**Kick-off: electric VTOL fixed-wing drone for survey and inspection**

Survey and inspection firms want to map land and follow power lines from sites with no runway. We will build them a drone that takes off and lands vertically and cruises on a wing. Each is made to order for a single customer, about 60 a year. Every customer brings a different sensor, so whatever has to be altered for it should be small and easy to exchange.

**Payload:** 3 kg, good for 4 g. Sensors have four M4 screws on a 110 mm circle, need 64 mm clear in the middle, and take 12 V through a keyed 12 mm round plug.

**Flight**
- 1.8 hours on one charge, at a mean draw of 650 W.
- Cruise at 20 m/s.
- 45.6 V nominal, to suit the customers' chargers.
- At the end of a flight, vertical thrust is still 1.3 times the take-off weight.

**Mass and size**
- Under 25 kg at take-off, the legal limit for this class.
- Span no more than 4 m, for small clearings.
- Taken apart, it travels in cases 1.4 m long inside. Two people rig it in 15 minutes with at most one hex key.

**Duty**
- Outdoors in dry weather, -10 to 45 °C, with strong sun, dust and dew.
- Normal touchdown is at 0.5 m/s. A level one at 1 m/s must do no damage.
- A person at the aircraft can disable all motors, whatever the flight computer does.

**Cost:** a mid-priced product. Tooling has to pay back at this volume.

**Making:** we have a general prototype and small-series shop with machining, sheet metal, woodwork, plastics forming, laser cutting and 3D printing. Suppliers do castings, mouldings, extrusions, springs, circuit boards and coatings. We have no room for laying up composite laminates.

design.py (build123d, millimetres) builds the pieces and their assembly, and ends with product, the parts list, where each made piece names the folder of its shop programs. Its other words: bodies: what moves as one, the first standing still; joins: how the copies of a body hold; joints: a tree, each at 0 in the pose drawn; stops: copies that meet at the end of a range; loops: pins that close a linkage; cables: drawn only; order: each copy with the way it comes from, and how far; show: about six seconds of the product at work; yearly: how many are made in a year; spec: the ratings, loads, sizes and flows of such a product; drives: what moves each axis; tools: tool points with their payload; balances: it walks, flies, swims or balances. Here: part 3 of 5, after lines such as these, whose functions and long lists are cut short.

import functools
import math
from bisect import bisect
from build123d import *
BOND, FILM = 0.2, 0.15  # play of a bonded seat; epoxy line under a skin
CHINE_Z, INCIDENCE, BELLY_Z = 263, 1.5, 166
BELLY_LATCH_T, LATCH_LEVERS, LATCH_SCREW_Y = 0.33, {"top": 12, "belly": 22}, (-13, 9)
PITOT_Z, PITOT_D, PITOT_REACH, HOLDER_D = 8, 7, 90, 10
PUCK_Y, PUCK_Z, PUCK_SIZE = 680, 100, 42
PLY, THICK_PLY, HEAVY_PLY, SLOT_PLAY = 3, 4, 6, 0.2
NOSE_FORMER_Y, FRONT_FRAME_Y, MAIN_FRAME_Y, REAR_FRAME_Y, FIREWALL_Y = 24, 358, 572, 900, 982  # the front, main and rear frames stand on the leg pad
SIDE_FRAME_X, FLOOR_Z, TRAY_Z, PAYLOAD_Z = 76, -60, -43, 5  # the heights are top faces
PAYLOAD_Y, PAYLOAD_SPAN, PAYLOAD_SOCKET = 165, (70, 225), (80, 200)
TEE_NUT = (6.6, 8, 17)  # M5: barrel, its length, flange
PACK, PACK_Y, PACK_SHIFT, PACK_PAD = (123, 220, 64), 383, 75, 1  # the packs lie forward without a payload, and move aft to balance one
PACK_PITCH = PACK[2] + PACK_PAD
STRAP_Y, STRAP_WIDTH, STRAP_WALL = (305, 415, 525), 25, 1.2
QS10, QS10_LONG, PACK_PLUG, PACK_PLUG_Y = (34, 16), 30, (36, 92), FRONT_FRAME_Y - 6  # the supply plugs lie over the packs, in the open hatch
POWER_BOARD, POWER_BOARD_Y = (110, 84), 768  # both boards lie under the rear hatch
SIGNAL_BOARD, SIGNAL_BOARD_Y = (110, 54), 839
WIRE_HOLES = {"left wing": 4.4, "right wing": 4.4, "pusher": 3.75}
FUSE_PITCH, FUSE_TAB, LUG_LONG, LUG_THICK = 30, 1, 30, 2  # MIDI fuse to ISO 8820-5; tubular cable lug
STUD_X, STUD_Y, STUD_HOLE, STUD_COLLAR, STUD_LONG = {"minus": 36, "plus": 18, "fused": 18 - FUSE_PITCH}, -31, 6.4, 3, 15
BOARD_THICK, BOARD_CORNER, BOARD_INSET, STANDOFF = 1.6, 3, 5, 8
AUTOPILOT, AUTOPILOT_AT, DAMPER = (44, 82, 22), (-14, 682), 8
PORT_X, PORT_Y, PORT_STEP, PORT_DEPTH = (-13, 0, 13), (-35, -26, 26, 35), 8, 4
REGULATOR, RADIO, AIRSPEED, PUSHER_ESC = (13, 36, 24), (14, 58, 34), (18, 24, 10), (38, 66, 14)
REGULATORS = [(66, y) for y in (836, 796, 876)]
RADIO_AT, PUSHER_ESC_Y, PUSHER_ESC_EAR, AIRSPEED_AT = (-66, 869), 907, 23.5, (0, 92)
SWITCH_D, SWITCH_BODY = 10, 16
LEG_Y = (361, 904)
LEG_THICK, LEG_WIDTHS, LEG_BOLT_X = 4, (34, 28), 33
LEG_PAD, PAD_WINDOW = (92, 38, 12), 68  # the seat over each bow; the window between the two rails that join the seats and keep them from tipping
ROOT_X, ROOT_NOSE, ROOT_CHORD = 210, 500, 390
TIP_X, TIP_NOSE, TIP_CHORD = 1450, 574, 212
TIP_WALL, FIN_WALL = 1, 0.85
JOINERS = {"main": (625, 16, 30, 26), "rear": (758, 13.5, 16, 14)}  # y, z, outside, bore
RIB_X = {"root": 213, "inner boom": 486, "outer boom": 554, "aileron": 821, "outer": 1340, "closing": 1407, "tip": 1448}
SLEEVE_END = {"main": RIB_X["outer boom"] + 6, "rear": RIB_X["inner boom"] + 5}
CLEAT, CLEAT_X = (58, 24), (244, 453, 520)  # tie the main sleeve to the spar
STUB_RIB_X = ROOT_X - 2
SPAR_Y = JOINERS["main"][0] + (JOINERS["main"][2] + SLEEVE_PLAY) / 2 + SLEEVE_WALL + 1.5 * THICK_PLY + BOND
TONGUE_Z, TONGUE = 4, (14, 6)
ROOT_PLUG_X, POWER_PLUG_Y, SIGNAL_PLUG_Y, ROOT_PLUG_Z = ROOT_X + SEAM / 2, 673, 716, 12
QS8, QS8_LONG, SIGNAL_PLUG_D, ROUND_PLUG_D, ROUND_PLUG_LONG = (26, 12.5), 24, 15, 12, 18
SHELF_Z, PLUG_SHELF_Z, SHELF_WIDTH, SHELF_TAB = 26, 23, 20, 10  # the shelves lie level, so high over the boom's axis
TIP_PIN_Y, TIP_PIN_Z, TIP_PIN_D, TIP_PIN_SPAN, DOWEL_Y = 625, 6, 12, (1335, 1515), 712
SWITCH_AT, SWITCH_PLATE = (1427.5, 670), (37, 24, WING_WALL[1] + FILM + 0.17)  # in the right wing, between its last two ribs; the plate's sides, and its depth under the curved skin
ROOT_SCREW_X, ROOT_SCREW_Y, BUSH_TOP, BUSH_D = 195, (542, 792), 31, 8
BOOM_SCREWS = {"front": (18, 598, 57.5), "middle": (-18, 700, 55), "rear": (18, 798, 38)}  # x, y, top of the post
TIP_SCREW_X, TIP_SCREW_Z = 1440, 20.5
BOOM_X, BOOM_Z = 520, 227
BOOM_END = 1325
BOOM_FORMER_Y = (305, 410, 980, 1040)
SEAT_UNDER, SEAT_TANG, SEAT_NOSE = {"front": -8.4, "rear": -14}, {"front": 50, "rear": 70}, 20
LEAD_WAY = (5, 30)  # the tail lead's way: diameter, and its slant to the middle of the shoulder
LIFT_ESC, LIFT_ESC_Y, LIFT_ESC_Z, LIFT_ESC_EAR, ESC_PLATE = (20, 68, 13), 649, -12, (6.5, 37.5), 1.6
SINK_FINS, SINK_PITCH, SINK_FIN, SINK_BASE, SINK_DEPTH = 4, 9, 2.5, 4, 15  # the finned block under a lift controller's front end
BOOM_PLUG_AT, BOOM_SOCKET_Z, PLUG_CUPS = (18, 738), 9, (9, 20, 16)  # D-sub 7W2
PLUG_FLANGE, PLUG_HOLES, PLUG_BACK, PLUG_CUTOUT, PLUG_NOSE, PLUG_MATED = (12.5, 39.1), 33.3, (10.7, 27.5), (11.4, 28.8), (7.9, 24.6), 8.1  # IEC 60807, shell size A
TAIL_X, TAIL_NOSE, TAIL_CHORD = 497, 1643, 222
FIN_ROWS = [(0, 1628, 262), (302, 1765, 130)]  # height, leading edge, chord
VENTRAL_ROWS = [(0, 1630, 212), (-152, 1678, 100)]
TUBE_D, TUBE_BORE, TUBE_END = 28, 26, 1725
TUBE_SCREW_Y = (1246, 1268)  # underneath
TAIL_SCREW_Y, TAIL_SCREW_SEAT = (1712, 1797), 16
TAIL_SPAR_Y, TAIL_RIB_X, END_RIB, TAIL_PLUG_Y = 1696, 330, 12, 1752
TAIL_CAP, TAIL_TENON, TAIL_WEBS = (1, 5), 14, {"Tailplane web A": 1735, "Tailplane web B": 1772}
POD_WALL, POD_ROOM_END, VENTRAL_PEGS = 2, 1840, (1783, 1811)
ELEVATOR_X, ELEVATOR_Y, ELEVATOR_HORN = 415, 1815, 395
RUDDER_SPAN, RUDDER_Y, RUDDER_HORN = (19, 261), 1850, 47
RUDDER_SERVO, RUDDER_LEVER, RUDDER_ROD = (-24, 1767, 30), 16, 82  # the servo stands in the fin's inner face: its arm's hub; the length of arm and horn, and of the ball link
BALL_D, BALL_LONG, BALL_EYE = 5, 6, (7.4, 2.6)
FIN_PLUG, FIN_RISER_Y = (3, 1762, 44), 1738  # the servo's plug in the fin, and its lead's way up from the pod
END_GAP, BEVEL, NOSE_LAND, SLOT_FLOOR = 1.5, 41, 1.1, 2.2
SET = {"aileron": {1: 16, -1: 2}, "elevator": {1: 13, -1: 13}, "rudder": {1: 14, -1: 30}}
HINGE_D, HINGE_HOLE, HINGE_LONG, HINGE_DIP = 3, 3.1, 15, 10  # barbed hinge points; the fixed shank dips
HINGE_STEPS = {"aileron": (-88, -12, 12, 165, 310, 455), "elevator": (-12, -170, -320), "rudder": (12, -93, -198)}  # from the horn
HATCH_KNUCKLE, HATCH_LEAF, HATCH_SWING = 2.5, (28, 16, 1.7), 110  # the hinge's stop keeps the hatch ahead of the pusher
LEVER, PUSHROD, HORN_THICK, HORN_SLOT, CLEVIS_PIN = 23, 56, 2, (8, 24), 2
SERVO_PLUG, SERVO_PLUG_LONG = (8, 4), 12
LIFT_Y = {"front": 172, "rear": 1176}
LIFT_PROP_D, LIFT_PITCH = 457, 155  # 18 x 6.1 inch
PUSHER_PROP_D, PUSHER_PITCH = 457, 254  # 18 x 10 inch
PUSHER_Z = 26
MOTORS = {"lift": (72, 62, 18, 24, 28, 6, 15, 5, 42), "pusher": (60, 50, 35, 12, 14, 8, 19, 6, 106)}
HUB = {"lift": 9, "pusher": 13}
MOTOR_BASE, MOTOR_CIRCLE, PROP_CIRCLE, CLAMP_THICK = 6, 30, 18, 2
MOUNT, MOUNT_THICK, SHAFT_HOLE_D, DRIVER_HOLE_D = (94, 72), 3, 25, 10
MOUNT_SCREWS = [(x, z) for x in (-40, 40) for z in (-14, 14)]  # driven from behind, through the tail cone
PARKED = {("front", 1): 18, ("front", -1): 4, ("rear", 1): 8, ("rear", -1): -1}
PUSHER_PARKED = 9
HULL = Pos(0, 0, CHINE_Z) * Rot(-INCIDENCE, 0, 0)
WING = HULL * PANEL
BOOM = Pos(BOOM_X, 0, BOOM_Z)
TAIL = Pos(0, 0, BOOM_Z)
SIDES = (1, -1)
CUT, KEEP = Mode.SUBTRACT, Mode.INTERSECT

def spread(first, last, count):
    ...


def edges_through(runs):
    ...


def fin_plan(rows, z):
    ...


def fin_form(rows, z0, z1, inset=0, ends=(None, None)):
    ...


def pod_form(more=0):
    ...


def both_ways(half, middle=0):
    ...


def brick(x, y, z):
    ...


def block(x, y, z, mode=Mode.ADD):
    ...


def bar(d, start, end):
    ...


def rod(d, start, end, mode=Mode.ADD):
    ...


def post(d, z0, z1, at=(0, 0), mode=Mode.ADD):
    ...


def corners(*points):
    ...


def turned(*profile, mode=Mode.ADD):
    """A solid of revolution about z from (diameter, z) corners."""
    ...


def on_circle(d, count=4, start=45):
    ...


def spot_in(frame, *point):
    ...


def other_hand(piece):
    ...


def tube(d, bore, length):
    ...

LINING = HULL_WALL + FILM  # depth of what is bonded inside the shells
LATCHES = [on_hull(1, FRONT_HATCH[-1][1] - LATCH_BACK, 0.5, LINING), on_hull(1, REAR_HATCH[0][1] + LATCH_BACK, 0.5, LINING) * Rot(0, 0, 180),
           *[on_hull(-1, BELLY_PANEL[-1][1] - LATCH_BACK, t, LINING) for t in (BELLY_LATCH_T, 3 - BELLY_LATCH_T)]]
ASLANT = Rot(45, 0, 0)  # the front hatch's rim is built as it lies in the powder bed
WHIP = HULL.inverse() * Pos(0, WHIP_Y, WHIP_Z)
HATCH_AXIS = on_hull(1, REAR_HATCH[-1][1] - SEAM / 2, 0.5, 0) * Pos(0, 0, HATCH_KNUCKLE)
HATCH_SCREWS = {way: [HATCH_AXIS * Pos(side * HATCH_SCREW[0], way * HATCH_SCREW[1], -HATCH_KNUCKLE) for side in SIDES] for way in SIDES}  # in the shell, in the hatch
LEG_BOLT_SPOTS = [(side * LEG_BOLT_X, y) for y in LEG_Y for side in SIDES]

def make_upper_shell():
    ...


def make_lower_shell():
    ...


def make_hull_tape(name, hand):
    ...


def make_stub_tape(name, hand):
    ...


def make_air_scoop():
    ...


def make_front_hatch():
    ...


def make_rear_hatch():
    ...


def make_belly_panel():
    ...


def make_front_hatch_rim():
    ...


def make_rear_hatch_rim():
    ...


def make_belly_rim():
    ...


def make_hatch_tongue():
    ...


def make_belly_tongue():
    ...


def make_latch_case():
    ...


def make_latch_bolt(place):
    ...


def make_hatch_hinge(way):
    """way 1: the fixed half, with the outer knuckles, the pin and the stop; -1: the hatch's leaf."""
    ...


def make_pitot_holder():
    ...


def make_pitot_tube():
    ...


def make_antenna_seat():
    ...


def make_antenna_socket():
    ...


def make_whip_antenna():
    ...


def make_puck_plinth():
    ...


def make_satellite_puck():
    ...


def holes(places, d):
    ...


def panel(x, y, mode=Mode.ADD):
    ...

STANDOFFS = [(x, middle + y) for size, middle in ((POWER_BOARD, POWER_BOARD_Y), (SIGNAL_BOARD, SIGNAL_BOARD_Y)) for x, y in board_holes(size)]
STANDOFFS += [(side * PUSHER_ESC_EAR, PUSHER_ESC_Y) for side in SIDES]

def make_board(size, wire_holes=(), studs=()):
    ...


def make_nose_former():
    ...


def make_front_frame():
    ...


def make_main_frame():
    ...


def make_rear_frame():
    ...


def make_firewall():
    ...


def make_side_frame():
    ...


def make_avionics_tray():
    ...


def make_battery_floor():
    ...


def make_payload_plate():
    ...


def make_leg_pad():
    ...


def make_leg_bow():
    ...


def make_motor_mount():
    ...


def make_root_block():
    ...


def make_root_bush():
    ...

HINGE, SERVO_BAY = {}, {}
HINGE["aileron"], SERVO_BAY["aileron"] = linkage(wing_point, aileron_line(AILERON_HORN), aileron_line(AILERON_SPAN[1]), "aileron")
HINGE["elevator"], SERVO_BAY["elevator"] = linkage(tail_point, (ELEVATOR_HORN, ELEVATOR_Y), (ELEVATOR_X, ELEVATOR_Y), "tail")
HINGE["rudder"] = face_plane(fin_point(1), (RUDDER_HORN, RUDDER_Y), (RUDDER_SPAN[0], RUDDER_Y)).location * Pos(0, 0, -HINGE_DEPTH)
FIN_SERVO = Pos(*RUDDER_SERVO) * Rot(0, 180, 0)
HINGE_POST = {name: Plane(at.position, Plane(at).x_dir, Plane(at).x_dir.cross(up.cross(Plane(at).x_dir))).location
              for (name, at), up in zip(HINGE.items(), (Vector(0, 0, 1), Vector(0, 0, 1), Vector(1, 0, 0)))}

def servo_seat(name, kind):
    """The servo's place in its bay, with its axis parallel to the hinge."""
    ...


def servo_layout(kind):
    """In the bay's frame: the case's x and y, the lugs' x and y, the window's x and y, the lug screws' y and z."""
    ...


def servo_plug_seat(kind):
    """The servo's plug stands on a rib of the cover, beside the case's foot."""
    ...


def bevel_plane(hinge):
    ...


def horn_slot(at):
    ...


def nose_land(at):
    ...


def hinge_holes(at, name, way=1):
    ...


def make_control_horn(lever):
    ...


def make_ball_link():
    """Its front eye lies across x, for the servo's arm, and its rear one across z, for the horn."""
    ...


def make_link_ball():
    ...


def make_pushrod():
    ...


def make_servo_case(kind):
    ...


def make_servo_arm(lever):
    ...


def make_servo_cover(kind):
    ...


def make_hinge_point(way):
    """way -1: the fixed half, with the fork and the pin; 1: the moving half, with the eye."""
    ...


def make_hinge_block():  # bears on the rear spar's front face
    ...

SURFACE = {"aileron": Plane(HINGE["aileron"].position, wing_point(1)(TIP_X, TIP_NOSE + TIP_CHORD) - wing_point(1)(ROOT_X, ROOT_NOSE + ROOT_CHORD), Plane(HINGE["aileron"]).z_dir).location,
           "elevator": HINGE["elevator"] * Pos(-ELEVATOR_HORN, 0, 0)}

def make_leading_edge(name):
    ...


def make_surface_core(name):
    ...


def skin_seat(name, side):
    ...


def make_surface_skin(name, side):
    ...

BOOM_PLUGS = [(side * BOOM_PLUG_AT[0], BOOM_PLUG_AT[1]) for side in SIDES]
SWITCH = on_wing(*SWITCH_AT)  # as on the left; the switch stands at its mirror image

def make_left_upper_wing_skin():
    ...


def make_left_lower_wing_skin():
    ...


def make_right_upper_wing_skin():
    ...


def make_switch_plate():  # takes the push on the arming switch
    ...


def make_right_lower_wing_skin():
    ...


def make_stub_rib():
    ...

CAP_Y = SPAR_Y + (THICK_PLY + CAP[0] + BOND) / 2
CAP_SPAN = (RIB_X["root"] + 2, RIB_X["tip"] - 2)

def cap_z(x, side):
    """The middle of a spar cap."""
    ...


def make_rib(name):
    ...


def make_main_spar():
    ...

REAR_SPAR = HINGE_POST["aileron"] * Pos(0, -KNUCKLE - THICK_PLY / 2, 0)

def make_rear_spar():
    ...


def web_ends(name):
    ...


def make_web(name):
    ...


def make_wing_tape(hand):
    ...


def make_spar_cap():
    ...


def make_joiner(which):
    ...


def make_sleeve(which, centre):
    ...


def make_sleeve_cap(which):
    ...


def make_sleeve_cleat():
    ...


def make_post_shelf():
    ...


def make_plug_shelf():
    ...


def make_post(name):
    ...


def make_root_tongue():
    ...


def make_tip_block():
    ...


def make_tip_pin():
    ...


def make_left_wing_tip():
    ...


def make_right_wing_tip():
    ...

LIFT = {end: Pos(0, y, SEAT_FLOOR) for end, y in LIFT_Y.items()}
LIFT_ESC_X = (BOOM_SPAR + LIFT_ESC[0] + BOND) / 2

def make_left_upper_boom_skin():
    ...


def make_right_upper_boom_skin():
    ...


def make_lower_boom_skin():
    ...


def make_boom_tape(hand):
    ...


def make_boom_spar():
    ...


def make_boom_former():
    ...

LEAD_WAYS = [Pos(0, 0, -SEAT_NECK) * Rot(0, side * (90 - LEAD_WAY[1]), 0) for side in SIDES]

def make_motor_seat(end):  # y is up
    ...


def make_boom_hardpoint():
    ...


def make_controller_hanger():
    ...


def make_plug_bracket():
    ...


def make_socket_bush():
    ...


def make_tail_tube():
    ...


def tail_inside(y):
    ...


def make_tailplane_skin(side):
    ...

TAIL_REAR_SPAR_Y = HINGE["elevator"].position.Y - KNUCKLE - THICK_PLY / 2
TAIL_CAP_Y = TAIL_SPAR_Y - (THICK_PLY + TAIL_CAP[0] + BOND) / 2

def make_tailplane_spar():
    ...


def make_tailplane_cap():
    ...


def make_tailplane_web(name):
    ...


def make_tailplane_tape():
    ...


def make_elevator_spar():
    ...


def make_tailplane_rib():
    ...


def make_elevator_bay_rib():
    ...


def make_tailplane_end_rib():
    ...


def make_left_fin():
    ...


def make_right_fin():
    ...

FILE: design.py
def make_ventral_fin():
    low = VENTRAL_ROWS[1][0]
    with BuildPart() as part:
        add(fin_form(VENTRAL_ROWS, -9, low))
        add(pod_form(BOND / 2), mode=CUT)
        add(fin_form(VENTRAL_ROWS, -20, low + 3, FIN_WALL, [sum(fin_plan(VENTRAL_ROWS, z)) - 20 for z in (-20, low)]), mode=CUT)
        for y in (1680, 1730):
            post(8, -24, 0, (0, y), CUT)
        for y in VENTRAL_PEGS:
            post(4, -18, -6, (0, y))
    return part.part


@functools.cache
def make_left_rudder():
    with BuildPart() as part:
        add(HINGE["rudder"].inverse() * fin_form(FIN_ROWS, *RUDDER_SPAN))
        split(bisect_by=bevel_plane(Location()))
        nose_land(Location())
        horn_slot(Location())
        hinge_holes(Location(), "rudder")
    return part.part


def make_right_rudder():
    return other_hand(make_left_rudder())


# ---------------------------------------------------------------- motors and propellers

def motor_levels(kind):
    """Heights over the base's underside: the stator stack's ends, and the bell's underside and top."""
    low = MOTOR_BASE + 4.5
    high = low + MOTORS[kind][2]
    return low, high, high + 3.5, high + 11.5


def bearing_levels(kind):
    return 3, motor_levels(kind)[2] - 1 - MOTORS[kind][7]


def make_motor_base(kind):
    d, _, _, _, _, _, race, width, _ = MOTORS[kind]
    low, high = bearing_levels(kind)
    with BuildPart() as part:
        turned((race, 0), (d - 6, 0), (d - 2, 2), (d - 2, MOTOR_BASE), (race + 5, MOTOR_BASE), (race + 5, high + width), (race, high + width), (race, high), (race - 2, high), (race - 2, low + width), (race, low + width))
        for at in on_circle(MOTOR_CIRCLE):
            post(4, 0, MOTOR_BASE, at, CUT)
        for at in on_circle(d * 0.72, 8, 22.5):
            post(d / 7, 0, MOTOR_BASE, at, CUT)
    return part.part


def make_motor_stator(kind):
    _, d, _, teeth, _, _, race, _, _ = MOTORS[kind]
    low, high, _, _ = motor_levels(kind)
    root = d * 0.32
    with BuildPart() as part:
        with BuildSketch(Plane.XY.offset(low)):
            Circle(root)
            with PolarLocations(d / 2 - 0.9, teeth):
                Rectangle(1.4, math.pi * d / teeth * 0.55)
            Circle((race + 5) / 2, mode=CUT)
        extrude(amount=high - low)
        with BuildSketch(Plane.XY.offset(low - 3)), PolarLocations((root + d / 2 - 2) / 2, teeth):
            Rectangle(d / 2 - root - 1, 2 * math.pi * root / teeth * 0.8)
        extrude(amount=high - low + 6)
    return part.part


def make_magnet_ring(kind):
    d, stator, _, _, magnets, _, _, _, _ = MOTORS[kind]
    low, high, under, _ = motor_levels(kind)
    with BuildPart() as part:
        turned((d - 4, MOTOR_BASE + 2), (d - 1, MOTOR_BASE + 2), (d - 1, under), (d - 4, under))
        with BuildSketch(Plane.XY.offset(low)), PolarLocations(stator / 2 + 2, magnets):
            Rectangle(3, math.pi * stator / magnets * 0.8)
        extrude(amount=high - low)
    return part.part


def make_motor_rotor(kind):
    d, _, _, _, _, shaft, _, _, seat = MOTORS[kind]
    _, _, under, top = motor_levels(kind)
    end, boss = seat + HUB[kind] + (-1 if kind == "lift" else 14), 26 if kind == "lift" else 21
    with BuildPart() as part:
        turned((0, 1), (shaft + 3, 1), (shaft + 3, 2.9), (shaft - 0.04, 2.9), (shaft - 0.04, under - 0.9), (shaft + 3, under - 0.9), (shaft + 3, under + 1), (28, under + 1), (28, top - 3), (d - 6, top - 5), (d - 6, under),
               (d, under), (d, top - 3), (d - 3, top - 1.5), (30, top), (boss, top), (boss, seat), (shaft, seat), (shaft, end), (0, end))
        for at in on_circle(PROP_CIRCLE, 2, 0) if kind == "lift" else ():
            post(3, seat - 8, seat, at, CUT)
        for at in on_circle(48) if kind == "lift" else ():
            post(2, under, top, at, CUT)
    return part.part


def make_motor_bearing(kind):  # 696 and 698
    shaft, race, width = MOTORS[kind][5:8]
    with BuildPart() as part:
        turned((shaft, 0), (shaft + 3, 0), (shaft + 3, 0.4), (race - 2.5, 0.4), (race - 2.5, 0), (race, 0), (race, width), (race - 2.5, width), (race - 2.5, width - 0.4), (shaft + 3, width - 0.4), (shaft + 3, width), (shaft, width))
    return part.part


# A blade: share of the radius, chord, thickness, share of the pitch angle
BLADE = [(0.03, 19, 6.5, 0), (0.1, 22, 6.5, 0.2), (0.2, 35, 5, 0.75), (0.32, 47, 4.5, 1), (0.45, 47, 4, 1), (0.6, 42, 3.2, 1), (0.75, 35, 2.6, 1), (0.87, 28, 2, 1), (0.95, 22, 1.6, 1), (1, 14, 1.2, 1)]


def make_propeller(kind, hand):
    """hand 1 turns a lift propeller anticlockwise seen from +z, and the pusher's clockwise; a lift one thrusts toward +z, the pusher's toward -z."""
    d, pitch, slim = (LIFT_PROP_D, LIFT_PITCH, 1) if kind == "lift" else (PUSHER_PROP_D, PUSHER_PITCH, 0.85)
    sections = []
    for share, chord, thick, twist in BLADE:
        r, camber = share * d / 2, 0.04 * chord * twist * (1 if kind == "lift" else -1)
        way = hand if kind == "lift" else -hand
        points = [Vector(0, way * slim * chord * (math.cos(a) / 2 - 0.08 * twist), thick / 2 * math.sin(a) * (1 + 0.45 * twist * math.cos(a)) + camber * math.sin(a) ** 2) for a in spread(-2.8, 2.8, 13)]
        outline = Wire(edges_through([points, [points[-1], points[0]]]))
        sections.append(Pos(r, 0, HUB[kind] / 2) * Rot(hand * twist * math.degrees(math.atan(pitch / (2 * math.pi * r))), 0, 0) * outline)
    blade = Solid.make_loft(sections)
    with BuildPart() as part:
        post(30, 0, HUB[kind])
        add([blade, blade.rotate(Axis.Z, 180)])
        post(MOTORS[kind][5] + 0.1, -1, HUB[kind] + 1, mode=CUT)
        for at in on_circle(PROP_CIRCLE, 2, 0) if kind == "lift" else ():
            post(3.3, -1, HUB[kind] + 1, at, CUT)
    return part.part


def make_propeller_clamp():
    with BuildPart() as part:
        with BuildSketch():
            Circle(13.5)
            holes(on_circle(PROP_CIRCLE, 2, 0), 3.4)
            holes([(0, 0)], 6.2)
        extrude(amount=CLAMP_THICK)
    return part.part


# ---------------------------------------------------------------- bought units and fasteners

def make_case(width, length, height, radius=2):
    with BuildPart() as part:
        with BuildSketch():
            RectangleRounded(width, length, radius)
        extrude(amount=height)
    return part.part

def controller(size, plate, ears, hole, heat_sink):
    """A case on its mounting plate, with the blocks of its heat sink."""
    width, length, height = size
    with BuildPart() as part:
        block(both_ways(width / 2), both_ways(length / 2), (0, height))
        with BuildSketch():
            RectangleRounded(*plate, 2)
            holes(ears, hole)
        extrude(amount=ESC_PLATE)
        add(heat_sink)
    return part.part


def make_lift_controller():
    across, rows = both_ways(LIFT_ESC[0] / 2), [k * SINK_PITCH - LIFT_ESC[1] / 2 for k in range(SINK_FINS)]
    heat_sink = [brick(across, (rows[0], rows[-1] + SINK_FIN), (0, -SINK_BASE)), *[brick(across, (y, y + SINK_FIN), (0, -SINK_DEPTH)) for y in rows]]
    return controller(LIFT_ESC, (LIFT_ESC[0], 2 * LIFT_ESC_EAR[1] + 6), [(x, y) for x in both_ways(LIFT_ESC_EAR[0]) for y in both_ways(LIFT_ESC_EAR[1])], 2.4, heat_sink)


def make_pusher_controller():
    width, length, height = PUSHER_ESC
    fins = [brick(both_ways(0.75, x), both_ways(length / 2 - 3), (height, height + 8)) for x in spread(*both_ways(width / 2 - 0.75), 10)]
    return controller(PUSHER_ESC, (2 * PUSHER_ESC_EAR + 8, 12), [(x, 0) for x in both_ways(PUSHER_ESC_EAR)], 3.4, fins)


def make_terminal_stud():
    with BuildPart() as part:
        turned((0, -3), (STUD_HOLE - 0.1, -3), (STUD_HOLE - 0.1, 0), (12, 0), (12, STUD_COLLAR), (6, STUD_COLLAR), (6, STUD_LONG), (0, STUD_LONG))
    return part.part


def make_main_fuse():
    with BuildPart() as part:
        with BuildSketch():
            RectangleRounded(FUSE_PITCH + 11, 12, 2)
            holes([(x, 0) for x in both_ways(FUSE_PITCH / 2)], STUD_HOLE)
        extrude(amount=FUSE_TAB)
        block(both_ways(8), both_ways(6), (-2, 6))
    return part.part


def make_cable_lug():
    with BuildPart() as part:
        with BuildSketch():
            Circle(6)
            panel(both_ways(6), (-14, 0))
            Circle(STUD_HOLE / 2, mode=CUT)
        extrude(amount=LUG_THICK)
        rod(9, (0, -11, 4.7), (0, -LUG_LONG, 4.7))
    return part.part


def make_autopilot():
    width, length, height = AUTOPILOT
    with BuildPart() as part:
        with BuildSketch():
            RectangleRounded(width, length, 4)
        extrude(amount=height - PORT_STEP)
        block(both_ways(19), both_ways(19), (0, height))
        with BuildSketch(Plane.XY.offset(height - PORT_STEP)), Locations(*[(x, y) for x in PORT_X for y in PORT_Y]):
            Rectangle(10, 4.5)
        extrude(amount=-PORT_DEPTH, mode=CUT)
    return part.part


def make_battery():
    with BuildPart() as part:
        block(both_ways(PACK[0] / 2), both_ways(PACK[1] / 2), (0, PACK[2]))
        fillet(part.edges().filter_by(Axis.Y), 4)
    return part.part


def make_battery_strap():
    high = 2 * PACK_PITCH + THICK_PLY
    with BuildPart() as part:
        with BuildSketch(Plane.XZ), Locations((0, high / 2 - THICK_PLY)):
            RectangleRounded(PACK[0] + 2 * STRAP_WALL, high + 2 * STRAP_WALL, 1 + STRAP_WALL)
            RectangleRounded(PACK[0], high, 1, mode=CUT)
        extrude(amount=STRAP_WIDTH / 2, both=True)
    return part.part


def make_flat_plug(size, length, male, nose=7):
    """Half of a keyed connector: it mates at z = 0, the socket below and the plug above."""
    width, thick = size
    play = 0 if male else 0.05
    with BuildPart() as part:
        block(both_ways(width / 2), both_ways(thick / 2), (0, length if male else -length))
        with BuildSketch() as sketch:
            Rectangle(width - 2 + play, thick - 2 + play)
            chamfer(sketch.vertices().group_by(Axis.X)[0], thick / 6)
        extrude(amount=-nose - 4 * play, mode=Mode.ADD if male else CUT)
    return part.part


def make_boom_plug(male):
    """Its flange lies on z = 0 and it mates upward; the solder cups are one block."""
    def keyed(more, height, mode=Mode.ADD):
        x, y = (size / 2 + more for size in PLUG_NOSE)
        extrude(corners((x, -y, 0.8), (x, y, 0.8), (-x, y - 1.4, 0.8), (-x, 1.4 - y, 0.8)), height, mode=mode)
    with BuildPart() as part:
        with BuildSketch():
            RectangleRounded(*PLUG_FLANGE, 1)
            holes([(0, y) for y in both_ways(PLUG_HOLES / 2)], 3.1)
        extrude(amount=0.8)
        block(both_ways(PLUG_BACK[0] / 2), both_ways(PLUG_BACK[1] / 2), (-4.5, 0))
        block(both_ways(PLUG_CUPS[0] / 2), both_ways(PLUG_CUPS[1] / 2), (-PLUG_CUPS[2], 0))
        keyed(0.6 * male, 6)
        if male:
            keyed(0.03, 6, CUT)
    return part.part


def make_round_plug(male, d=ROUND_PLUG_D):
    with BuildPart() as part:
        post(d, 0, ROUND_PLUG_LONG * (1 if male else -1))
        post(d - (4 if male else 3.95), 0, -8 if male else -8.2, mode=Mode.ADD if male else CUT)
    return part.part


def make_arming_switch():
    with BuildPart() as part:
        turned((0, -1.5), (SWITCH_D + 1, -1.5), (SWITCH_D + 4, 0), (SWITCH_D, 0), (SWITCH_D, SWITCH_BODY), (0, SWITCH_BODY))
    return part.part


def make_thumb_screw(d, length, knob, height):
    with BuildPart() as part:
        turned((0, -length), (d, -length), (d, 0), (knob * 0.62, 0), (knob * 0.68, height * 0.3), (knob * 0.55, height * 0.45), (knob * 0.55, height * 0.65), (knob, height * 0.72), (knob, height - 1), (knob - 2, height), (0, height))
        add([bar(1.6, (*at, height * 0.6), (*at, height)) for at in on_circle(knob + 0.6, 12, 15)], mode=CUT)
    return part.part


def make_tip_screw():
    with BuildPart() as part:
        turned((0, -20), (4, -20), (4, 0), (10, 0), (10, 1.5), (7, 1.5), (7, 10), (6, 10.5), (0, 10.5))
    return part.part


def make_button_screw(d, length):  # ISO 7380
    head, high = 1.9 * d, 0.55 * d
    with BuildPart() as part:
        with BuildSketch(Plane.XZ):
            with BuildLine():
                Polyline((d * 0.42, high), (0, high), (0, -length), (d / 2, -length), (d / 2, 0), (head / 2, 0), (head / 2, 0.3))
                RadiusArc((head / 2, 0.3), (d * 0.42, high), -head * 0.6)
            make_face()
        revolve(axis=Axis.Z)
        with BuildSketch(Plane.XY.offset(high)):
            RegularPolygon(d * 0.36, 6)
        extrude(amount=-high * 0.7, mode=CUT)
    return part.part


def make_tapping_screw():  # ST2.2 x 6.5
    with BuildPart() as part:
        turned((0, -6.5), (0.4, -6.5), (2.2, -4.7), (2.2, 0), (4.2, 0), (4.2, 1.1), (2.8, 1.8), (0, 1.8))
        block(both_ways(1), both_ways(0.25), (0.7, 2), CUT)
        block(both_ways(0.25), both_ways(1), (0.7, 2), CUT)
    return part.part


def make_nut(d, flats, height):
    with BuildPart() as part:
        with BuildSketch():
            RegularPolygon(flats / 2, 6, major_radius=False)
            Circle(d / 2, mode=CUT)
        extrude(amount=height)
    return part.part


def make_lock_nut(d):  # ISO 7040
    flats, height, top = {6: (10, 5.2, 7), 8: (13, 6.8, 9.2)}[d]
    nut = make_nut(d, flats, height)
    with BuildPart() as part:
        add(nut)
        turned((d, height), (flats - 0.8, height), (flats - 0.8, top - 0.9), (flats * 0.8, top), (d, top))
    return part.part


def make_clinch_nut():  # M4
    with BuildPart() as part:
        turned((4, -0.9), (5.4, -0.9), (5.4, 0), (7.9, 0), (7.9, 2), (4, 2))
    return part.part


def make_pan_screw(length):  # ISO 7045 M2
    with BuildPart() as part:
        turned((0, -length), (2, -length), (2, 0), (4, 0), (4, 0.7), (2.4, 1.6), (0, 1.6))
        block(both_ways(0.9), both_ways(0.25), (0.6, 2), CUT)
        block(both_ways(0.25), both_ways(0.9), (0.6, 2), CUT)
    return part.part


def make_tee_nut():
    barrel, length, flange = TEE_NUT
    with BuildPart() as part:
        turned((5, -length), (barrel, -length), (barrel, 0), (flange, 0), (flange, 1.2), (5, 1.2))
    return part.part


def make_pin(d, length):
    with BuildPart() as part:
        post(d, 0, length)
    return part.part


def make_insert():
    with BuildPart() as part:
        turned((4, -8), (5, -8), (5, 0), (4, 0))
    return part.part


# ---------------------------------------------------------------- places

STILL, FLIP, ROLL, SPIN = Location(), Rot(180, 0, 0), Rot(0, 180, 0), Rot(0, 0, 180)
AFT, OUTWARD = Rot(-90, 0, 0), Rot(0, 90, 0)  # a piece's z along y, or along x
ACROSS = Rot(0, 0, 90)
X, Y, Z = Vector(1, 0, 0), Vector(0, 1, 0), Vector(0, 0, 1)
HANDS = {1: "Left", -1: "Right"}


def sided(at, side, turn=STILL):
    """A place on the left, or its mirror image; turn brings the piece's plane of symmetry across x."""
    o, x, z = at.position, Plane(at).x_dir, Plane(at).z_dir
    return at if side > 0 else Plane((-o.X, o.Y, o.Z), (x.X, -x.Y, -x.Z), (-z.X, z.Y, z.Z)).location * turn


def both(*places, turn=STILL):
    return [sided(at, side, turn) for side in SIDES for at in places]


def copies(piece, places):
    return [at * piece for at in places]


PARENT = {"aileron": WING, "elevator": TAIL, "rudder": BOOM}
SERVO_OF = {"aileron": "aileron", "elevator": "tail", "rudder": "tail"}
LINKS = [(name, side) for name in PARENT for side in SIDES]
BAY_LINKS = [link for link in LINKS if link[0] in SERVO_BAY]  # their servos lie under covers


def swung(name, side):
    return PARENT[name] * HINGE[name] * Rot(SET[name][side], 0, 0)


def surface_at(name, side):
    return swung(name, side) * HINGE[name].inverse() * SURFACE[name]


def surface_skins(name, face, sides):
    return copies(make_surface_skin(name, face), [sided(surface_at(name, side) * skin_seat(name, face), side, ROLL) for side in sides])


def servo_at(name):
    return PARENT[name] * (FIN_SERVO if name == "rudder" else SERVO_BAY[name] * servo_seat(name, SERVO_OF[name]))


def ball_at(lever, way):
    """A link's ball on that side of a horn or arm; z points to the lever."""
    return lever * Pos(way * (BALL_LONG + HORN_THICK) / 2, 0, -RUDDER_LEVER) * Rot(0, -90 * way, 0)


def arm_at(name, side):
    """Arm, pushrod and horn are a parallelogram; a rudder's arm stands where its ball link reaches the horn."""
    if name == "rudder":
        far = (servo_at(name).inverse() * ball_at(swung(name, side), 1)).position - X * ball_at(STILL, -1).position.X
        reach = (far.length ** 2 + RUDDER_LEVER ** 2 - RUDDER_ROD ** 2) / (2 * RUDDER_LEVER * math.hypot(far.Y, far.Z))
        return servo_at(name) * Rot(math.degrees(math.asin(reach) + math.atan2(far.Z, far.Y)), 0, 0)
    lever = Plane(servo_at(name).inverse() * swung(name, side)).z_dir
    return servo_at(name) * Rot(math.degrees(math.atan2(-lever.Y, lever.Z)), 0, 0)


def rudder_balls(side):
    return [ball_at(arm_at("rudder", side), -1), ball_at(swung("rudder", side), 1)]


def ball_link_at(side):
    near, far = (at.position for at in rudder_balls(side))
    across = (far - near).cross(Z)
    return Plane(near, across, across.cross(far - near)).location


def on_balls(place):
    return [sided(at * place, side) for side in SIDES for at in rudder_balls(side)]


def pushrod_at(name, side):
    pivot = (servo_at(name).inverse() * swung(name, side)).position
    eye = spot_in(servo_at(name).inverse() * arm_at(name, side), 0, 0, -LEVER)
    return servo_at(name) * Pos(eye) * Rot(math.degrees(math.atan2(pivot.Z, pivot.Y)), 0, 0)


def lug_screws(name):
    layout = servo_layout(SERVO_OF[name])
    return [servo_at(name) * Pos(layout[2][1], y, z) * OUTWARD for y, z in layout[6]]


def servo_plug_at(name):
    seat = Pos(*FIN_PLUG) if name == "rudder" else SERVO_BAY[name] * Pos(*servo_plug_seat(SERVO_OF[name])) * Pos(0, 0, SERVO_PLUG[0] / 2)
    return PARENT[name] * seat * AFT * ACROSS


def hinge_posts(links):
    return [sided(PARENT[name] * HINGE_POST[name] * Pos(x, 0, 0), side) for name, side in links for x in HINGE_STEPS[name]]


def cap_at(side):
    a, b = (Vector(x, CAP_Y, cap_z(x, side)) for x in CAP_SPAN)
    return WING * Plane(a, Y, b - a).location


ROTORS = [(end, side) for side in SIDES for end in LIFT]
MOTOR_AT = {(end, side): Pos(side * BOOM_X, 0, BOOM_Z) * LIFT[end] for end, side in ROTORS}
ROTOR_AT = {key: at * Rot(0, 0, 90 + PARKED[key]) for key, at in MOTOR_AT.items()}
HUB_AT = {key: at * Pos(0, 0, MOTORS["lift"][8]) for key, at in ROTOR_AT.items()}
CLOCKWISE = [("front", 1), ("rear", -1)]
ANTICLOCKWISE = [key for key in ROTORS if key not in CLOCKWISE]
PUSHER = HULL * Pos(0, FIREWALL_Y - HEAVY_PLY / 2, PUSHER_Z) * AFT
PUSHER_HUB = PUSHER * Pos(0, 0, MOTORS["pusher"][8]) * Rot(0, 0, -PUSHER_PARKED)
PITOT = HULL * Pos(0, 0, PITOT_Z) * AFT
TRAY = HULL * Pos(0, 0, TRAY_Z)
PAYLOAD = HULL * Pos(0, 0, PAYLOAD_Z)
POWER_BOARD_AT, SIGNAL_BOARD_AT = TRAY * Pos(0, POWER_BOARD_Y, STANDOFF), TRAY * Pos(0, SIGNAL_BOARD_Y, STANDOFF) * SPIN
STUD_AT = {name: POWER_BOARD_AT * Pos(x, STUD_Y, BOARD_THICK) for name, x in STUD_X.items()}
LUG_AT = {name: STUD_AT[name] * Pos(0, 0, STUD_COLLAR + under) for name, under in (("minus", 0), ("plus", FUSE_TAB))}
FUSE_END = STUD_AT["fused"] * Pos(0, 0, STUD_COLLAR)
HATCH_HINGE = HULL * HATCH_AXIS
HATCH_SCREWS_AT = [HULL * at for way in SIDES for at in HATCH_SCREWS[way]]
PAD_Z = BELLY_Z + LINING
PACK_PLUG_AT = HULL * Pos(PACK_PLUG[0], PACK_PLUG_Y, PACK_PLUG[1]) * AFT * FLIP
POWER_PLUG_AT, SIGNAL_PLUG_AT = (HULL * Pos(ROOT_PLUG_X, y, ROOT_PLUG_Z) * OUTWARD * ACROSS for y in (POWER_PLUG_Y, SIGNAL_PLUG_Y))
BOOM_SOCKETS_AT = [BOOM * Pos(*at, BOOM_SOCKET_Z) for at in BOOM_PLUGS]
BOOM_PLUGS_AT = [at * Pos(0, 0, PLUG_MATED) * FLIP for at in BOOM_SOCKETS_AT]
LIFT_ESCS = BOOM * Pos(0, LIFT_ESC_Y, LIFT_ESC_Z - ESC_PLATE)
SEAT_AT = {end: BOOM * Pos(0, LIFT_Y[end], 0) * turn * Rot(90, 0, 0) for end, turn in (("front", SPIN), ("rear", STILL))}
TOWARD_POST = [BOOM * Pos(0, y, 0) * (STILL if x > 0 else SPIN) for x, y, _ in BOOM_SCREWS.values()]
TAIL_LEAD_AT = BOOM * Pos(0, BOOM_END, 0) * AFT
ELEVATOR_PLUG_AT = TAIL * Pos(TAIL_X + BOND / 2, TAIL_PLUG_Y, 0) * OUTWARD * ACROSS
TIP_PIN_AT = WING * Pos(TIP_SCREW_X, TIP_PIN_Y, TIP_PIN_Z)
WASHER = 2
KNOB_AT = {name: BOOM * Pos(x, y, top + WASHER) for name, (x, y, top) in BOOM_SCREWS.items()}
POST_AT = {name: BOOM * Pos(x, y, SHELF_Z + THICK_PLY / 2) for name, (x, y, _) in BOOM_SCREWS.items()}


def joiner_at(which, x):
    return HULL * Pos(x, *JOINERS[which][:2]) * OUTWARD


def ribs(name):
    return copies(make_rib(name), both(WING * Pos(RIB_X[name], 0, 0)))


def webs(name):
    a, b = web_ends(name)
    return copies(make_web(name), both(WING * Plane(a, b - a, Z).location, turn=SPIN))


def seat_screws(end, length):
    return copies(make_button_screw(4, length), both(*[BOOM * Pos(x, LIFT_Y[end] + y, SEAT_UNDER[end]) * FLIP for x, y in on_circle(MOTOR_CIRCLE)]))


if __name__ == "__main__":
    assembly = Compound(children=[
        HULL * make_lower_shell(),  # Lower shell-1
        HULL * make_upper_shell(),  # Upper shell-1
        HULL * make_hull_tape("nose", 1),  # Left nose tape-1
        HULL * make_hull_tape("nose", -1),  # Right nose tape-1
        HULL * make_hull_tape("cone", 1),  # Left cone tape-1
        HULL * make_hull_tape("cone", -1),  # Right cone tape-1
        HULL * make_stub_tape("leading", 1),  # Left leading tape-1
        HULL * make_stub_tape("leading", -1),  # Right leading tape-1
        HULL * make_stub_tape("trailing", 1),  # Left trailing tape-1
        HULL * make_stub_tape("trailing", -1),  # Right trailing tape-1
        HULL * make_air_scoop(),  # Air scoop-1
        HULL * make_front_hatch(),  # Front hatch-1
        HULL * make_rear_hatch(),  # Rear hatch-1
        HULL * make_belly_panel(),  # Belly panel-1
        HULL * ASLANT.inverse() * make_front_hatch_rim(),  # Front hatch rim-1
        HULL * make_rear_hatch_rim(),  # Rear hatch rim-1
        HULL * make_belly_rim(),  # Belly rim-1
        HULL * make_hatch_tongue(),  # Hatch tongue-1
        HULL * make_belly_tongue(),  # Belly tongue-1
        *copies(make_latch_case(), [HULL * at for at in LATCHES[:2]]),  # Latch case
        *copies(make_latch_bolt("top"), [HULL * at for at in LATCHES[:2]]),  # Latch bolt
        *copies(make_latch_case(), [HULL * at for at in LATCHES[2:]]),  # Belly latch case
        *copies(make_latch_bolt("belly"), [HULL * at for at in LATCHES[2:]]),  # Belly latch bolt
        *copies(make_pan_screw(5), [HULL * at * Pos(0, y, LINING + 0.05) for at in LATCHES for y in LATCH_SCREW_Y]),  # Latch screw
        HATCH_HINGE * make_hatch_hinge(1),  # Hatch hinge base-1
        HATCH_HINGE * make_hatch_hinge(-1),  # Hatch hinge leaf-1
        *copies(make_pan_screw(6), [at * Pos(0, 0, HATCH_LEAF[2]) for at in HATCH_SCREWS_AT]),  # Hatch hinge screw
        *copies(make_nut(2, 4, 1.6), [at * Pos(0, 0, -LINING - 0.3) * FLIP for at in HATCH_SCREWS_AT]),  # Hatch hinge nut
        PITOT * make_pitot_holder(),  # Pitot holder-1
        PITOT * make_pitot_tube(),  # Pitot tube-1
        HULL * WHIP * make_antenna_seat(),  # Antenna seat-1
        HULL * WHIP * make_antenna_socket(),  # Antenna socket-1
        HULL * WHIP * Pos(0, 0, -15) * make_nut(10, 16, 5),  # Antenna nut-1
        HULL * WHIP * make_whip_antenna(),  # Whip antenna-1
        HULL * make_puck_plinth(),  # Puck plinth-1
        HULL * Pos(0, PUCK_Y, PUCK_Z) * make_satellite_puck(),  # GNSS antenna-1
        HULL * Pos(0, NOSE_FORMER_Y, 0) * make_nose_former(),  # Nose former-1
        HULL * Pos(0, FRONT_FRAME_Y, 0) * make_front_frame(),  # Front frame-1
        HULL * Pos(0, MAIN_FRAME_Y, 0) * make_main_frame(),  # Main frame-1
        HULL * Pos(0, REAR_FRAME_Y, 0) * make_rear_frame(),  # Rear frame-1
        HULL * Pos(0, FIREWALL_Y, 0) * make_firewall(),  # Firewall-1
        *copies(make_side_frame(), both(HULL * Pos(SIDE_FRAME_X, 0, 0))),  # Side frame
        TRAY * make_avionics_tray(),  # Avionics tray-1
        HULL * Pos(0, 0, FLOOR_Z) * make_battery_floor(),  # Battery floor-1
        PAYLOAD * make_payload_plate(),  # Payload plate-1
        *copies(make_stub_rib(), both(HULL * Pos(STUB_RIB_X, 0, 0))),  # Stub rib
        *copies(make_root_block(), both(*[HULL * Pos(ROOT_SCREW_X, y, 0) for y in ROOT_SCREW_Y], turn=SPIN)),  # Root block
        *copies(make_root_bush(), both(*[HULL * Pos(ROOT_SCREW_X, y, TONGUE_Z + TONGUE[1] / 2) for y in ROOT_SCREW_Y])),  # Root bush
        *copies(make_thumb_screw(5, 30, 20, 22), both(*[HULL * Pos(ROOT_SCREW_X, y, BUSH_TOP) for y in ROOT_SCREW_Y])),  # Root thumb screw
        joiner_at("main", 0.5 - ROOT_X) * make_sleeve("main", True),  # Main centre sleeve-1
        joiner_at("rear", 0.5 - ROOT_X) * make_sleeve("rear", True),  # Rear centre sleeve-1
        joiner_at("main", PLY + 0.5 - SLEEVE_END["main"]) * make_joiner("main"),  # Main joiner-1
        joiner_at("rear", PLY + 0.5 - SLEEVE_END["rear"]) * make_joiner("rear"),  # Rear joiner-1
        Pos(0, 0, PAD_Z) * make_leg_pad(),  # Leg pad-1
        *copies(make_leg_bow(), [Pos(0, y, 0) for y in LEG_Y]),  # Landing leg
        *copies(make_tee_nut(), [Pos(*at, PAD_Z + LEG_PAD[2]) for at in LEG_BOLT_SPOTS]),  # Leg nut
        *copies(make_button_screw(5, 20), [Pos(*at, BELLY_Z - LEG_THICK) * FLIP for at in LEG_BOLT_SPOTS]),  # Leg bolt

        *copies(make_battery(), [HULL * Pos(0, PACK_Y, FLOOR_Z + PACK_PAD + k * PACK_PITCH) for k in range(2)]),  # Battery
        *copies(make_case(90, 180, PACK_PAD, 6), [HULL * Pos(0, PACK_Y, FLOOR_Z + k * PACK_PITCH) for k in range(2)]),  # Battery pad
        *copies(make_battery_strap(), [HULL * Pos(0, y, FLOOR_Z) for y in STRAP_Y[:2]]),  # Battery strap
        *copies(make_flat_plug(QS10, QS10_LONG, False), both(PACK_PLUG_AT)),  # Supply socket
        *copies(make_flat_plug(QS10, QS10_LONG, True), both(PACK_PLUG_AT)),  # Supply plug
        POWER_BOARD_AT * make_board(POWER_BOARD, WIRE_HOLES, STUD_X),  # Power board-1
        *copies(make_terminal_stud(), STUD_AT.values()),  # Terminal stud
        FUSE_END * Pos(FUSE_PITCH / 2, 0, 0) * make_main_fuse(),  # Main fuse-1
        *copies(make_cable_lug(), LUG_AT.values()),  # Cable lug
        *copies(make_lock_nut(6), [*[at * Pos(0, 0, LUG_THICK) for at in LUG_AT.values()], FUSE_END * Pos(0, 0, FUSE_TAB)]),  # Terminal nut
        SIGNAL_BOARD_AT * make_board(SIGNAL_BOARD),  # Signal board-1
        *copies(make_nut(3, 5.5, STANDOFF), [TRAY * Pos(*at) for at in STANDOFFS]),  # Standoff
        *copies(make_button_screw(3, 6), [TRAY * Pos(*at) * end for end in (Pos(0, 0, -PLY) * FLIP, Pos(0, 0, STANDOFF + BOARD_THICK)) for at in STANDOFFS]),  # Standoff screw
        TRAY * Pos(*AUTOPILOT_AT, DAMPER) * make_autopilot(),  # Autopilot-1
        *copies(make_pin(9, DAMPER), [TRAY * Pos(*AUTOPILOT_AT) * Pos(a * 15, b * 33) for a in SIDES for b in SIDES]),  # Damper
        *copies(make_case(*REGULATOR), [TRAY * Pos(*at) for at in REGULATORS]),  # Regulator
        TRAY * Pos(*RADIO_AT) * make_case(*RADIO),  # Radio-1
        sided(WING * SWITCH, -1) * Pos(0, 0, -SWITCH_PLATE[2]) * make_switch_plate(),  # Switch plate-1
        sided(WING * SWITCH, -1) * FLIP * make_arming_switch(),  # Arming switch-1
        sided(WING * SWITCH, -1) * FLIP * Pos(0, 0, SWITCH_PLATE[2] + PLY) * make_nut(10, 16, 5),  # Switch nut-1
        TRAY * Pos(0, PUSHER_ESC_Y, STANDOFF) * make_pusher_controller(),  # Pusher controller-1
        PAYLOAD * Pos(*AIRSPEED_AT) * make_case(*AIRSPEED),  # Airspeed sensor-1
        PAYLOAD * Pos(*PAYLOAD_SOCKET, -THICK_PLY - 4) * FLIP * make_round_plug(False),  # Payload socket-1
        *copies(make_flat_plug(QS8, QS8_LONG, False), both(POWER_PLUG_AT)),  # Root power socket
        *copies(make_flat_plug(QS8, QS8_LONG, True), both(POWER_PLUG_AT)),  # Root power plug
        *copies(make_round_plug(False, SIGNAL_PLUG_D), both(SIGNAL_PLUG_AT)),  # Root signal socket
        *copies(make_round_plug(True, SIGNAL_PLUG_D), both(SIGNAL_PLUG_AT)),  # Root signal plug

        PUSHER * make_motor_mount(),  # Pusher mount-1
        *copies(make_clinch_nut(), [PUSHER * Pos(*at, -MOUNT_THICK) * FLIP for at in MOUNT_SCREWS]),  # Firewall nut
        *copies(tube(9, 4.3, 0.8), [PUSHER * Pos(*at, HEAVY_PLY) for at in MOUNT_SCREWS]),  # Firewall washer
        *copies(make_button_screw(4, 16), [PUSHER * Pos(*at, HEAVY_PLY + 0.8) for at in MOUNT_SCREWS]),  # Firewall screw
        *copies(make_button_screw(4, 8), [PUSHER * Pos(*at, -MOUNT_THICK) * FLIP for at in on_circle(MOTOR_CIRCLE)]),  # Mount screw
        PUSHER * make_motor_base("pusher"),  # Pusher motor base-1
        PUSHER * make_motor_stator("pusher"),  # Pusher motor stator-1
        PUSHER * make_magnet_ring("pusher"),  # Pusher magnet ring-1
        PUSHER * make_motor_rotor("pusher"),  # Pusher motor rotor-1
        *copies(make_motor_bearing("pusher"), [PUSHER * Pos(0, 0, z) for z in bearing_levels("pusher")]),  # Pusher motor bearing
        PUSHER_HUB * make_propeller("pusher", 1),  # Pusher propeller-1
        PUSHER_HUB * Pos(0, 0, HUB["pusher"]) * tube(16, 8.4, 1.6),  # Pusher washer-1
        PUSHER_HUB * Pos(0, 0, HUB["pusher"] + 1.6) * make_lock_nut(8),  # Pusher nut-1

        WING * make_left_upper_wing_skin(),  # Left upper wing skin-1
        WING * make_left_lower_wing_skin(),  # Left lower wing skin-1
        sided(WING, -1) * make_right_upper_wing_skin(),  # Right upper wing skin-1
        sided(WING, -1) * make_right_lower_wing_skin(),  # Right lower wing skin-1
        *ribs("root"),  # Root rib
        *ribs("inner boom"),  # Inner boom rib
        *ribs("outer boom"),  # Outer boom rib
        *ribs("aileron"),  # Aileron rib
        *ribs("outer"),  # Outer rib
        *ribs("closing"),  # Closing rib
        *ribs("tip"),  # Tip rib
        *webs("Inner web A"),  # Inner web A
        *webs("Inner web B"),  # Inner web B
        *webs("Inner web C"),  # Inner web C
        *webs("Inner web D"),  # Inner web D
        *webs("Inner web E"),  # Inner web E
        *webs("Inner web F"),  # Inner web F
        *webs("Middle web A"),  # Middle web A
        *webs("Middle web B"),  # Middle web B
        *webs("Middle web C"),  # Middle web C
        *webs("Middle web D"),  # Middle web D
        *webs("Middle web E"),  # Middle web E
        *webs("Outer web A"),  # Outer web A
        *webs("Outer web B"),  # Outer web B
        *webs("Outer web C"),  # Outer web C
        *webs("Short web A"),  # Short web A
        WING * make_wing_tape(1),  # Left wing tape-1
        sided(WING, -1) * make_wing_tape(-1),  # Right wing tape-1
        *copies(make_main_spar(), both(WING * Pos(0, SPAR_Y, 0), turn=SPIN)),  # Main spar
        *copies(make_rear_spar(), both(WING * REAR_SPAR, turn=SPIN)),  # Rear spar
        *copies(make_spar_cap(), both(cap_at(1), cap_at(-1))),  # Spar cap
        *copies(make_sleeve("main", False), both(joiner_at("main", ROOT_X + 1))),  # Main sleeve
        *copies(make_sleeve("rear", False), both(joiner_at("rear", ROOT_X + 1))),  # Rear sleeve
        *copies(make_sleeve_cleat(), both(*[HULL * Pos(x, SPAR_Y - THICK_PLY - BOND / 2, JOINERS["main"][1]) for x in CLEAT_X])),  # Sleeve cleat
        *copies(make_sleeve_cap("main"), both(joiner_at("main", SLEEVE_END["main"]))),  # Main sleeve cap
        *copies(make_sleeve_cap("rear"), both(joiner_at("rear", SLEEVE_END["rear"]))),  # Rear sleeve cap
        *copies(make_root_tongue(), both(*[HULL * Pos(ROOT_SCREW_X, y, TONGUE_Z) for y in ROOT_SCREW_Y], turn=SPIN)),  # Root tongue
        *copies(make_post_shelf(), both(*[at * Pos(0, 0, SHELF_Z) for at in TOWARD_POST], turn=SPIN)),  # Post shelf
        *copies(make_plug_shelf(), both(BOOM * Pos(0, BOOM_PLUG_AT[1], 0))),  # Plug shelf
        *copies(make_post("foot"), both(*[at * Pos(0, 0, -THICK_PLY) * FLIP for at in POST_AT.values()])),  # Post foot
        *copies(make_post("front"), both(POST_AT["front"])),  # Front post
        *copies(make_post("middle"), both(POST_AT["middle"])),  # Middle post
        *copies(make_post("rear"), both(POST_AT["rear"])),  # Rear post
        *copies(tube(14, 5.3, WASHER), both(*[at * Pos(0, 0, -WASHER) for at in KNOB_AT.values()])),  # Boom washer
        *copies(make_thumb_screw(5, 60, 15, 14), both(KNOB_AT["front"], KNOB_AT["middle"])),  # Long thumb screw
        *copies(make_thumb_screw(5, 40, 15, 14), both(KNOB_AT["rear"])),  # Short thumb screw
        WING * make_left_wing_tip(),  # Left wing tip-1
        sided(WING, -1) * make_right_wing_tip(),  # Right wing tip-1
        *copies(make_tip_block(), both(TIP_PIN_AT, turn=SPIN)),  # Tip block
        *copies(make_tip_pin(), both(TIP_PIN_AT * OUTWARD)),  # Tip pin
        *copies(make_pin(4, 30), both(WING * Pos(TIP_X - 12, DOWEL_Y, TIP_PIN_Z) * OUTWARD)),  # Tip dowel
        *copies(make_tip_screw(), both(WING * Pos(TIP_SCREW_X, TIP_PIN_Y, TIP_SCREW_Z))),  # Tip screw

        BOOM * make_left_upper_boom_skin(),  # Left upper boom skin-1
        sided(BOOM, -1) * make_right_upper_boom_skin(),  # Right upper boom skin-1
        *copies(make_lower_boom_skin(), both(BOOM)),  # Lower boom skin
        *copies(make_boom_tape(1), both(BOOM)),  # Left boom tape
        *copies(make_boom_tape(-1), both(BOOM)),  # Right boom tape
        *copies(make_boom_spar(), both(BOOM)),  # Boom spar
        *copies(make_boom_former(), both(*[BOOM * Pos(0, y, 0) for y in BOOM_FORMER_Y])),  # Boom former
        *copies(make_motor_seat("front"), both(SEAT_AT["front"])),  # Front motor seat
        *copies(make_motor_seat("rear"), both(SEAT_AT["rear"])),  # Rear motor seat
        *copies(make_boom_hardpoint(), both(*TOWARD_POST, turn=SPIN)),  # Boom hardpoint

        *copies(make_plug_bracket(), both(BOOM * Pos(0, BOOM_PLUG_AT[1], 0))),  # Socket bracket
        *copies(make_boom_plug(False), both(*BOOM_SOCKETS_AT)),  # Boom socket
        *copies(make_boom_plug(True), both(*BOOM_PLUGS_AT)),  # Boom plug
        *copies(make_tapping_screw(), both(*[at * Pos(0, y, 0.8) for at in BOOM_SOCKETS_AT + BOOM_PLUGS_AT for y in both_ways(PLUG_HOLES / 2)])),  # Flange screw
        *copies(make_controller_hanger(), both(*[BOOM * Pos(0, LIFT_ESC_Y + y, 0) for y in both_ways(LIFT_ESC_EAR[1])])),  # Controller hanger
        *copies(make_lift_controller(), both(*[LIFT_ESCS * Pos(x, 0, 0) for x in both_ways(LIFT_ESC_X)])),  # Lift controller
        *copies(make_tapping_screw(), both(*[LIFT_ESCS * Pos(x, y) * FLIP for x in both_ways(LIFT_ESC_X - LIFT_ESC_EAR[0]) for y in both_ways(LIFT_ESC_EAR[1])])),  # Hanger screw
        *copies(make_motor_base("lift"), MOTOR_AT.values()),  # Lift motor base
        *copies(make_motor_stator("lift"), MOTOR_AT.values()),  # Lift motor stator
        *copies(make_magnet_ring("lift"), ROTOR_AT.values()),  # Lift magnet ring
        *copies(make_motor_rotor("lift"), ROTOR_AT.values()),  # Lift motor rotor
        *copies(make_motor_bearing("lift"), [at * Pos(0, 0, z) for at in MOTOR_AT.values() for z in bearing_levels("lift")]),  # Lift motor bearing
        *seat_screws("front", 10),  # Front seat screw
        *seat_screws("rear", 16),  # Rear seat screw
        *copies(make_propeller("lift", -1), [HUB_AT[key] for key in CLOCKWISE]),  # Lift propeller CW
        *copies(make_propeller("lift", 1), [HUB_AT[key] for key in ANTICLOCKWISE]),  # Lift propeller CCW
        *copies(make_propeller_clamp(), [at * Pos(0, 0, HUB["lift"]) for at in HUB_AT.values()]),  # Hub plate
        *copies(make_button_screw(3, 16), [at * Pos(*screw, HUB["lift"] + CLAMP_THICK) for at in HUB_AT.values() for screw in on_circle(PROP_CIRCLE, 2, 0)]),  # Hub screw

        *copies(tube(LEAD_WAY[0], 3.8, 18), both(SEAT_AT["rear"] * LEAD_WAYS[1] * Pos(0, 0, 8))),  # Lead grommet
        *copies(make_socket_bush(), both(TAIL_LEAD_AT * FLIP)),  # Socket bush
        *copies(make_round_plug(False), both(TAIL_LEAD_AT)),  # Tail socket
        *copies(make_round_plug(True), both(TAIL_LEAD_AT)),  # Tail plug
        *copies(make_tail_tube(), both(BOOM)),  # Tail tube
        *copies(make_button_screw(4, 8), both(*[BOOM * Pos(0, y, -TUBE_D / 2) * FLIP for y in TUBE_SCREW_Y])),  # Tube screw
        BOOM * make_left_fin(),  # Left fin-1
        sided(BOOM, -1) * make_right_fin(),  # Right fin-1
        *copies(make_ventral_fin(), both(BOOM)),  # Ventral fin
        TAIL * make_tailplane_skin(1),  # Upper tailplane skin-1
        TAIL * make_tailplane_skin(-1),  # Lower tailplane skin-1
        TAIL * Pos(0, TAIL_SPAR_Y, 0) * make_tailplane_spar(),  # Tailplane spar-1
        *copies(make_tailplane_cap(), [TAIL * Pos(0, TAIL_CAP_Y, side * (tail_inside(TAIL_CAP_Y - 1) - TAIL_CAP[1] / 2)) for side in SIDES]),  # Tailplane cap
        TAIL * Pos(0, TAIL_WEBS["Tailplane web A"], 0) * make_tailplane_web("Tailplane web A"),  # Tailplane web A-1
        TAIL * Pos(0, TAIL_WEBS["Tailplane web B"], 0) * make_tailplane_web("Tailplane web B"),  # Tailplane web B-1
        TAIL * make_tailplane_tape(),  # Tailplane tape-1
        TAIL * Pos(0, TAIL_REAR_SPAR_Y, 0) * make_elevator_spar(),  # Elevator spar-1
        *copies(make_tailplane_rib(), both(TAIL * Pos(TAIL_RIB_X, 0, 0))),  # Tailplane rib
        *copies(make_elevator_bay_rib(), both(TAIL * Pos(ELEVATOR_X + END_GAP + PLY / 2, 0, 0))),  # Elevator bay rib
        *copies(make_tailplane_end_rib(), both(TAIL * Pos(TAIL_X - END_RIB / 2, 0, 0))),  # Tailplane end rib
        *copies(make_insert(), both(*[TAIL * Pos(TAIL_X, y, 0) * OUTWARD for y in TAIL_SCREW_Y])),  # Tailplane insert
        *copies(make_button_screw(4, 45), both(*[BOOM * Pos(TAIL_SCREW_SEAT, y, 0) * OUTWARD for y in TAIL_SCREW_Y])),  # Tailplane screw
        *copies(make_flat_plug(SERVO_PLUG, SERVO_PLUG_LONG, False), both(ELEVATOR_PLUG_AT)),  # Elevator socket
        *copies(make_flat_plug(SERVO_PLUG, SERVO_PLUG_LONG, True), both(ELEVATOR_PLUG_AT)),  # Elevator plug

        surface_at("aileron", 1) * make_leading_edge("aileron"),  # Left aileron-1
        surface_at("aileron", 1) * make_surface_core("aileron"),  # Left aileron core-1
        sided(surface_at("aileron", -1), -1) * other_hand(make_leading_edge("aileron")),  # Right aileron-1
        sided(surface_at("aileron", -1), -1) * other_hand(make_surface_core("aileron")),  # Right aileron core-1
        *surface_skins("aileron", 1, SIDES),  # Upper aileron skin
        *surface_skins("aileron", -1, SIDES),  # Lower aileron skin
        surface_at("elevator", 1) * make_leading_edge("elevator"),  # Elevator-1
        surface_at("elevator", 1) * make_surface_core("elevator"),  # Elevator core-1
        *surface_skins("elevator", 1, [1]),  # Upper elevator skin
        *surface_skins("elevator", -1, [1]),  # Lower elevator skin
        swung("rudder", 1) * make_left_rudder(),  # Left rudder-1
        sided(swung("rudder", -1), -1) * make_right_rudder(),  # Right rudder-1
        *copies(make_hinge_block(), hinge_posts(BAY_LINKS)),  # Hinge block
        *copies(make_hinge_point(-1), [at * Rot(HINGE_DIP, 0, 0) for at in hinge_posts(LINKS)]),  # Hinge base
        *copies(make_hinge_point(1), [sided(swung(name, side) * Pos(x, 0, 0), side) for name, side in LINKS for x in HINGE_STEPS[name]]),  # Hinge leaf
        *copies(make_control_horn(LEVER), [sided(swung(name, side), side) for name, side in BAY_LINKS]),  # Control horn
        *copies(make_control_horn(RUDDER_LEVER), [sided(swung("rudder", side), side) for side in SIDES]),  # Rudder horn
        *copies(make_ball_link(), [sided(ball_link_at(side), side) for side in SIDES]),  # Ball link
        *copies(make_link_ball(), on_balls(STILL)),  # Link ball
        *copies(make_pan_screw(10), on_balls(Pos(0, 0, BALL_LONG / 2 + HORN_THICK))),  # Link screw
        *copies(make_nut(2, 4, 1.6), on_balls(Pos(0, 0, -BALL_LONG / 2) * FLIP)),  # Link nut
        *copies(make_pushrod(), [sided(pushrod_at(name, side), side) for name, side in BAY_LINKS]),  # Pushrod
        *copies(make_pin(CLEVIS_PIN, 5), [sided(pushrod_at(name, side) * Pos(-2.5, y, 0) * OUTWARD, side) for name, side in BAY_LINKS for y in (0, PUSHROD)]),  # Clevis pin
        *copies(make_servo_case("aileron"), both(servo_at("aileron"), turn=ROLL)),  # Aileron servo
        *copies(make_servo_arm(LEVER), [sided(arm_at(*link), link[1], SPIN) for link in LINKS[:2]]),  # Aileron servo output
        *copies(make_servo_case("tail"), [sided(servo_at(name), side, ROLL) for name, side in LINKS[2:]]),  # Tail servo
        *copies(make_servo_arm(LEVER), [sided(arm_at("elevator", side), side, SPIN) for side in SIDES]),  # Tail servo output
        *copies(make_servo_arm(RUDDER_LEVER), [sided(arm_at("rudder", side), side, SPIN) for side in SIDES]),  # Rudder servo output
        *copies(make_flat_plug(SERVO_PLUG, SERVO_PLUG_LONG, False), [sided(servo_plug_at(name), side) for name, side in LINKS]),  # Bay socket
        *copies(make_flat_plug(SERVO_PLUG, SERVO_PLUG_LONG, True), [sided(servo_plug_at(name), side) for name, side in LINKS]),  # Bay plug
        WING * SERVO_BAY["aileron"] * make_servo_cover("aileron"),  # Left aileron bay cover-1
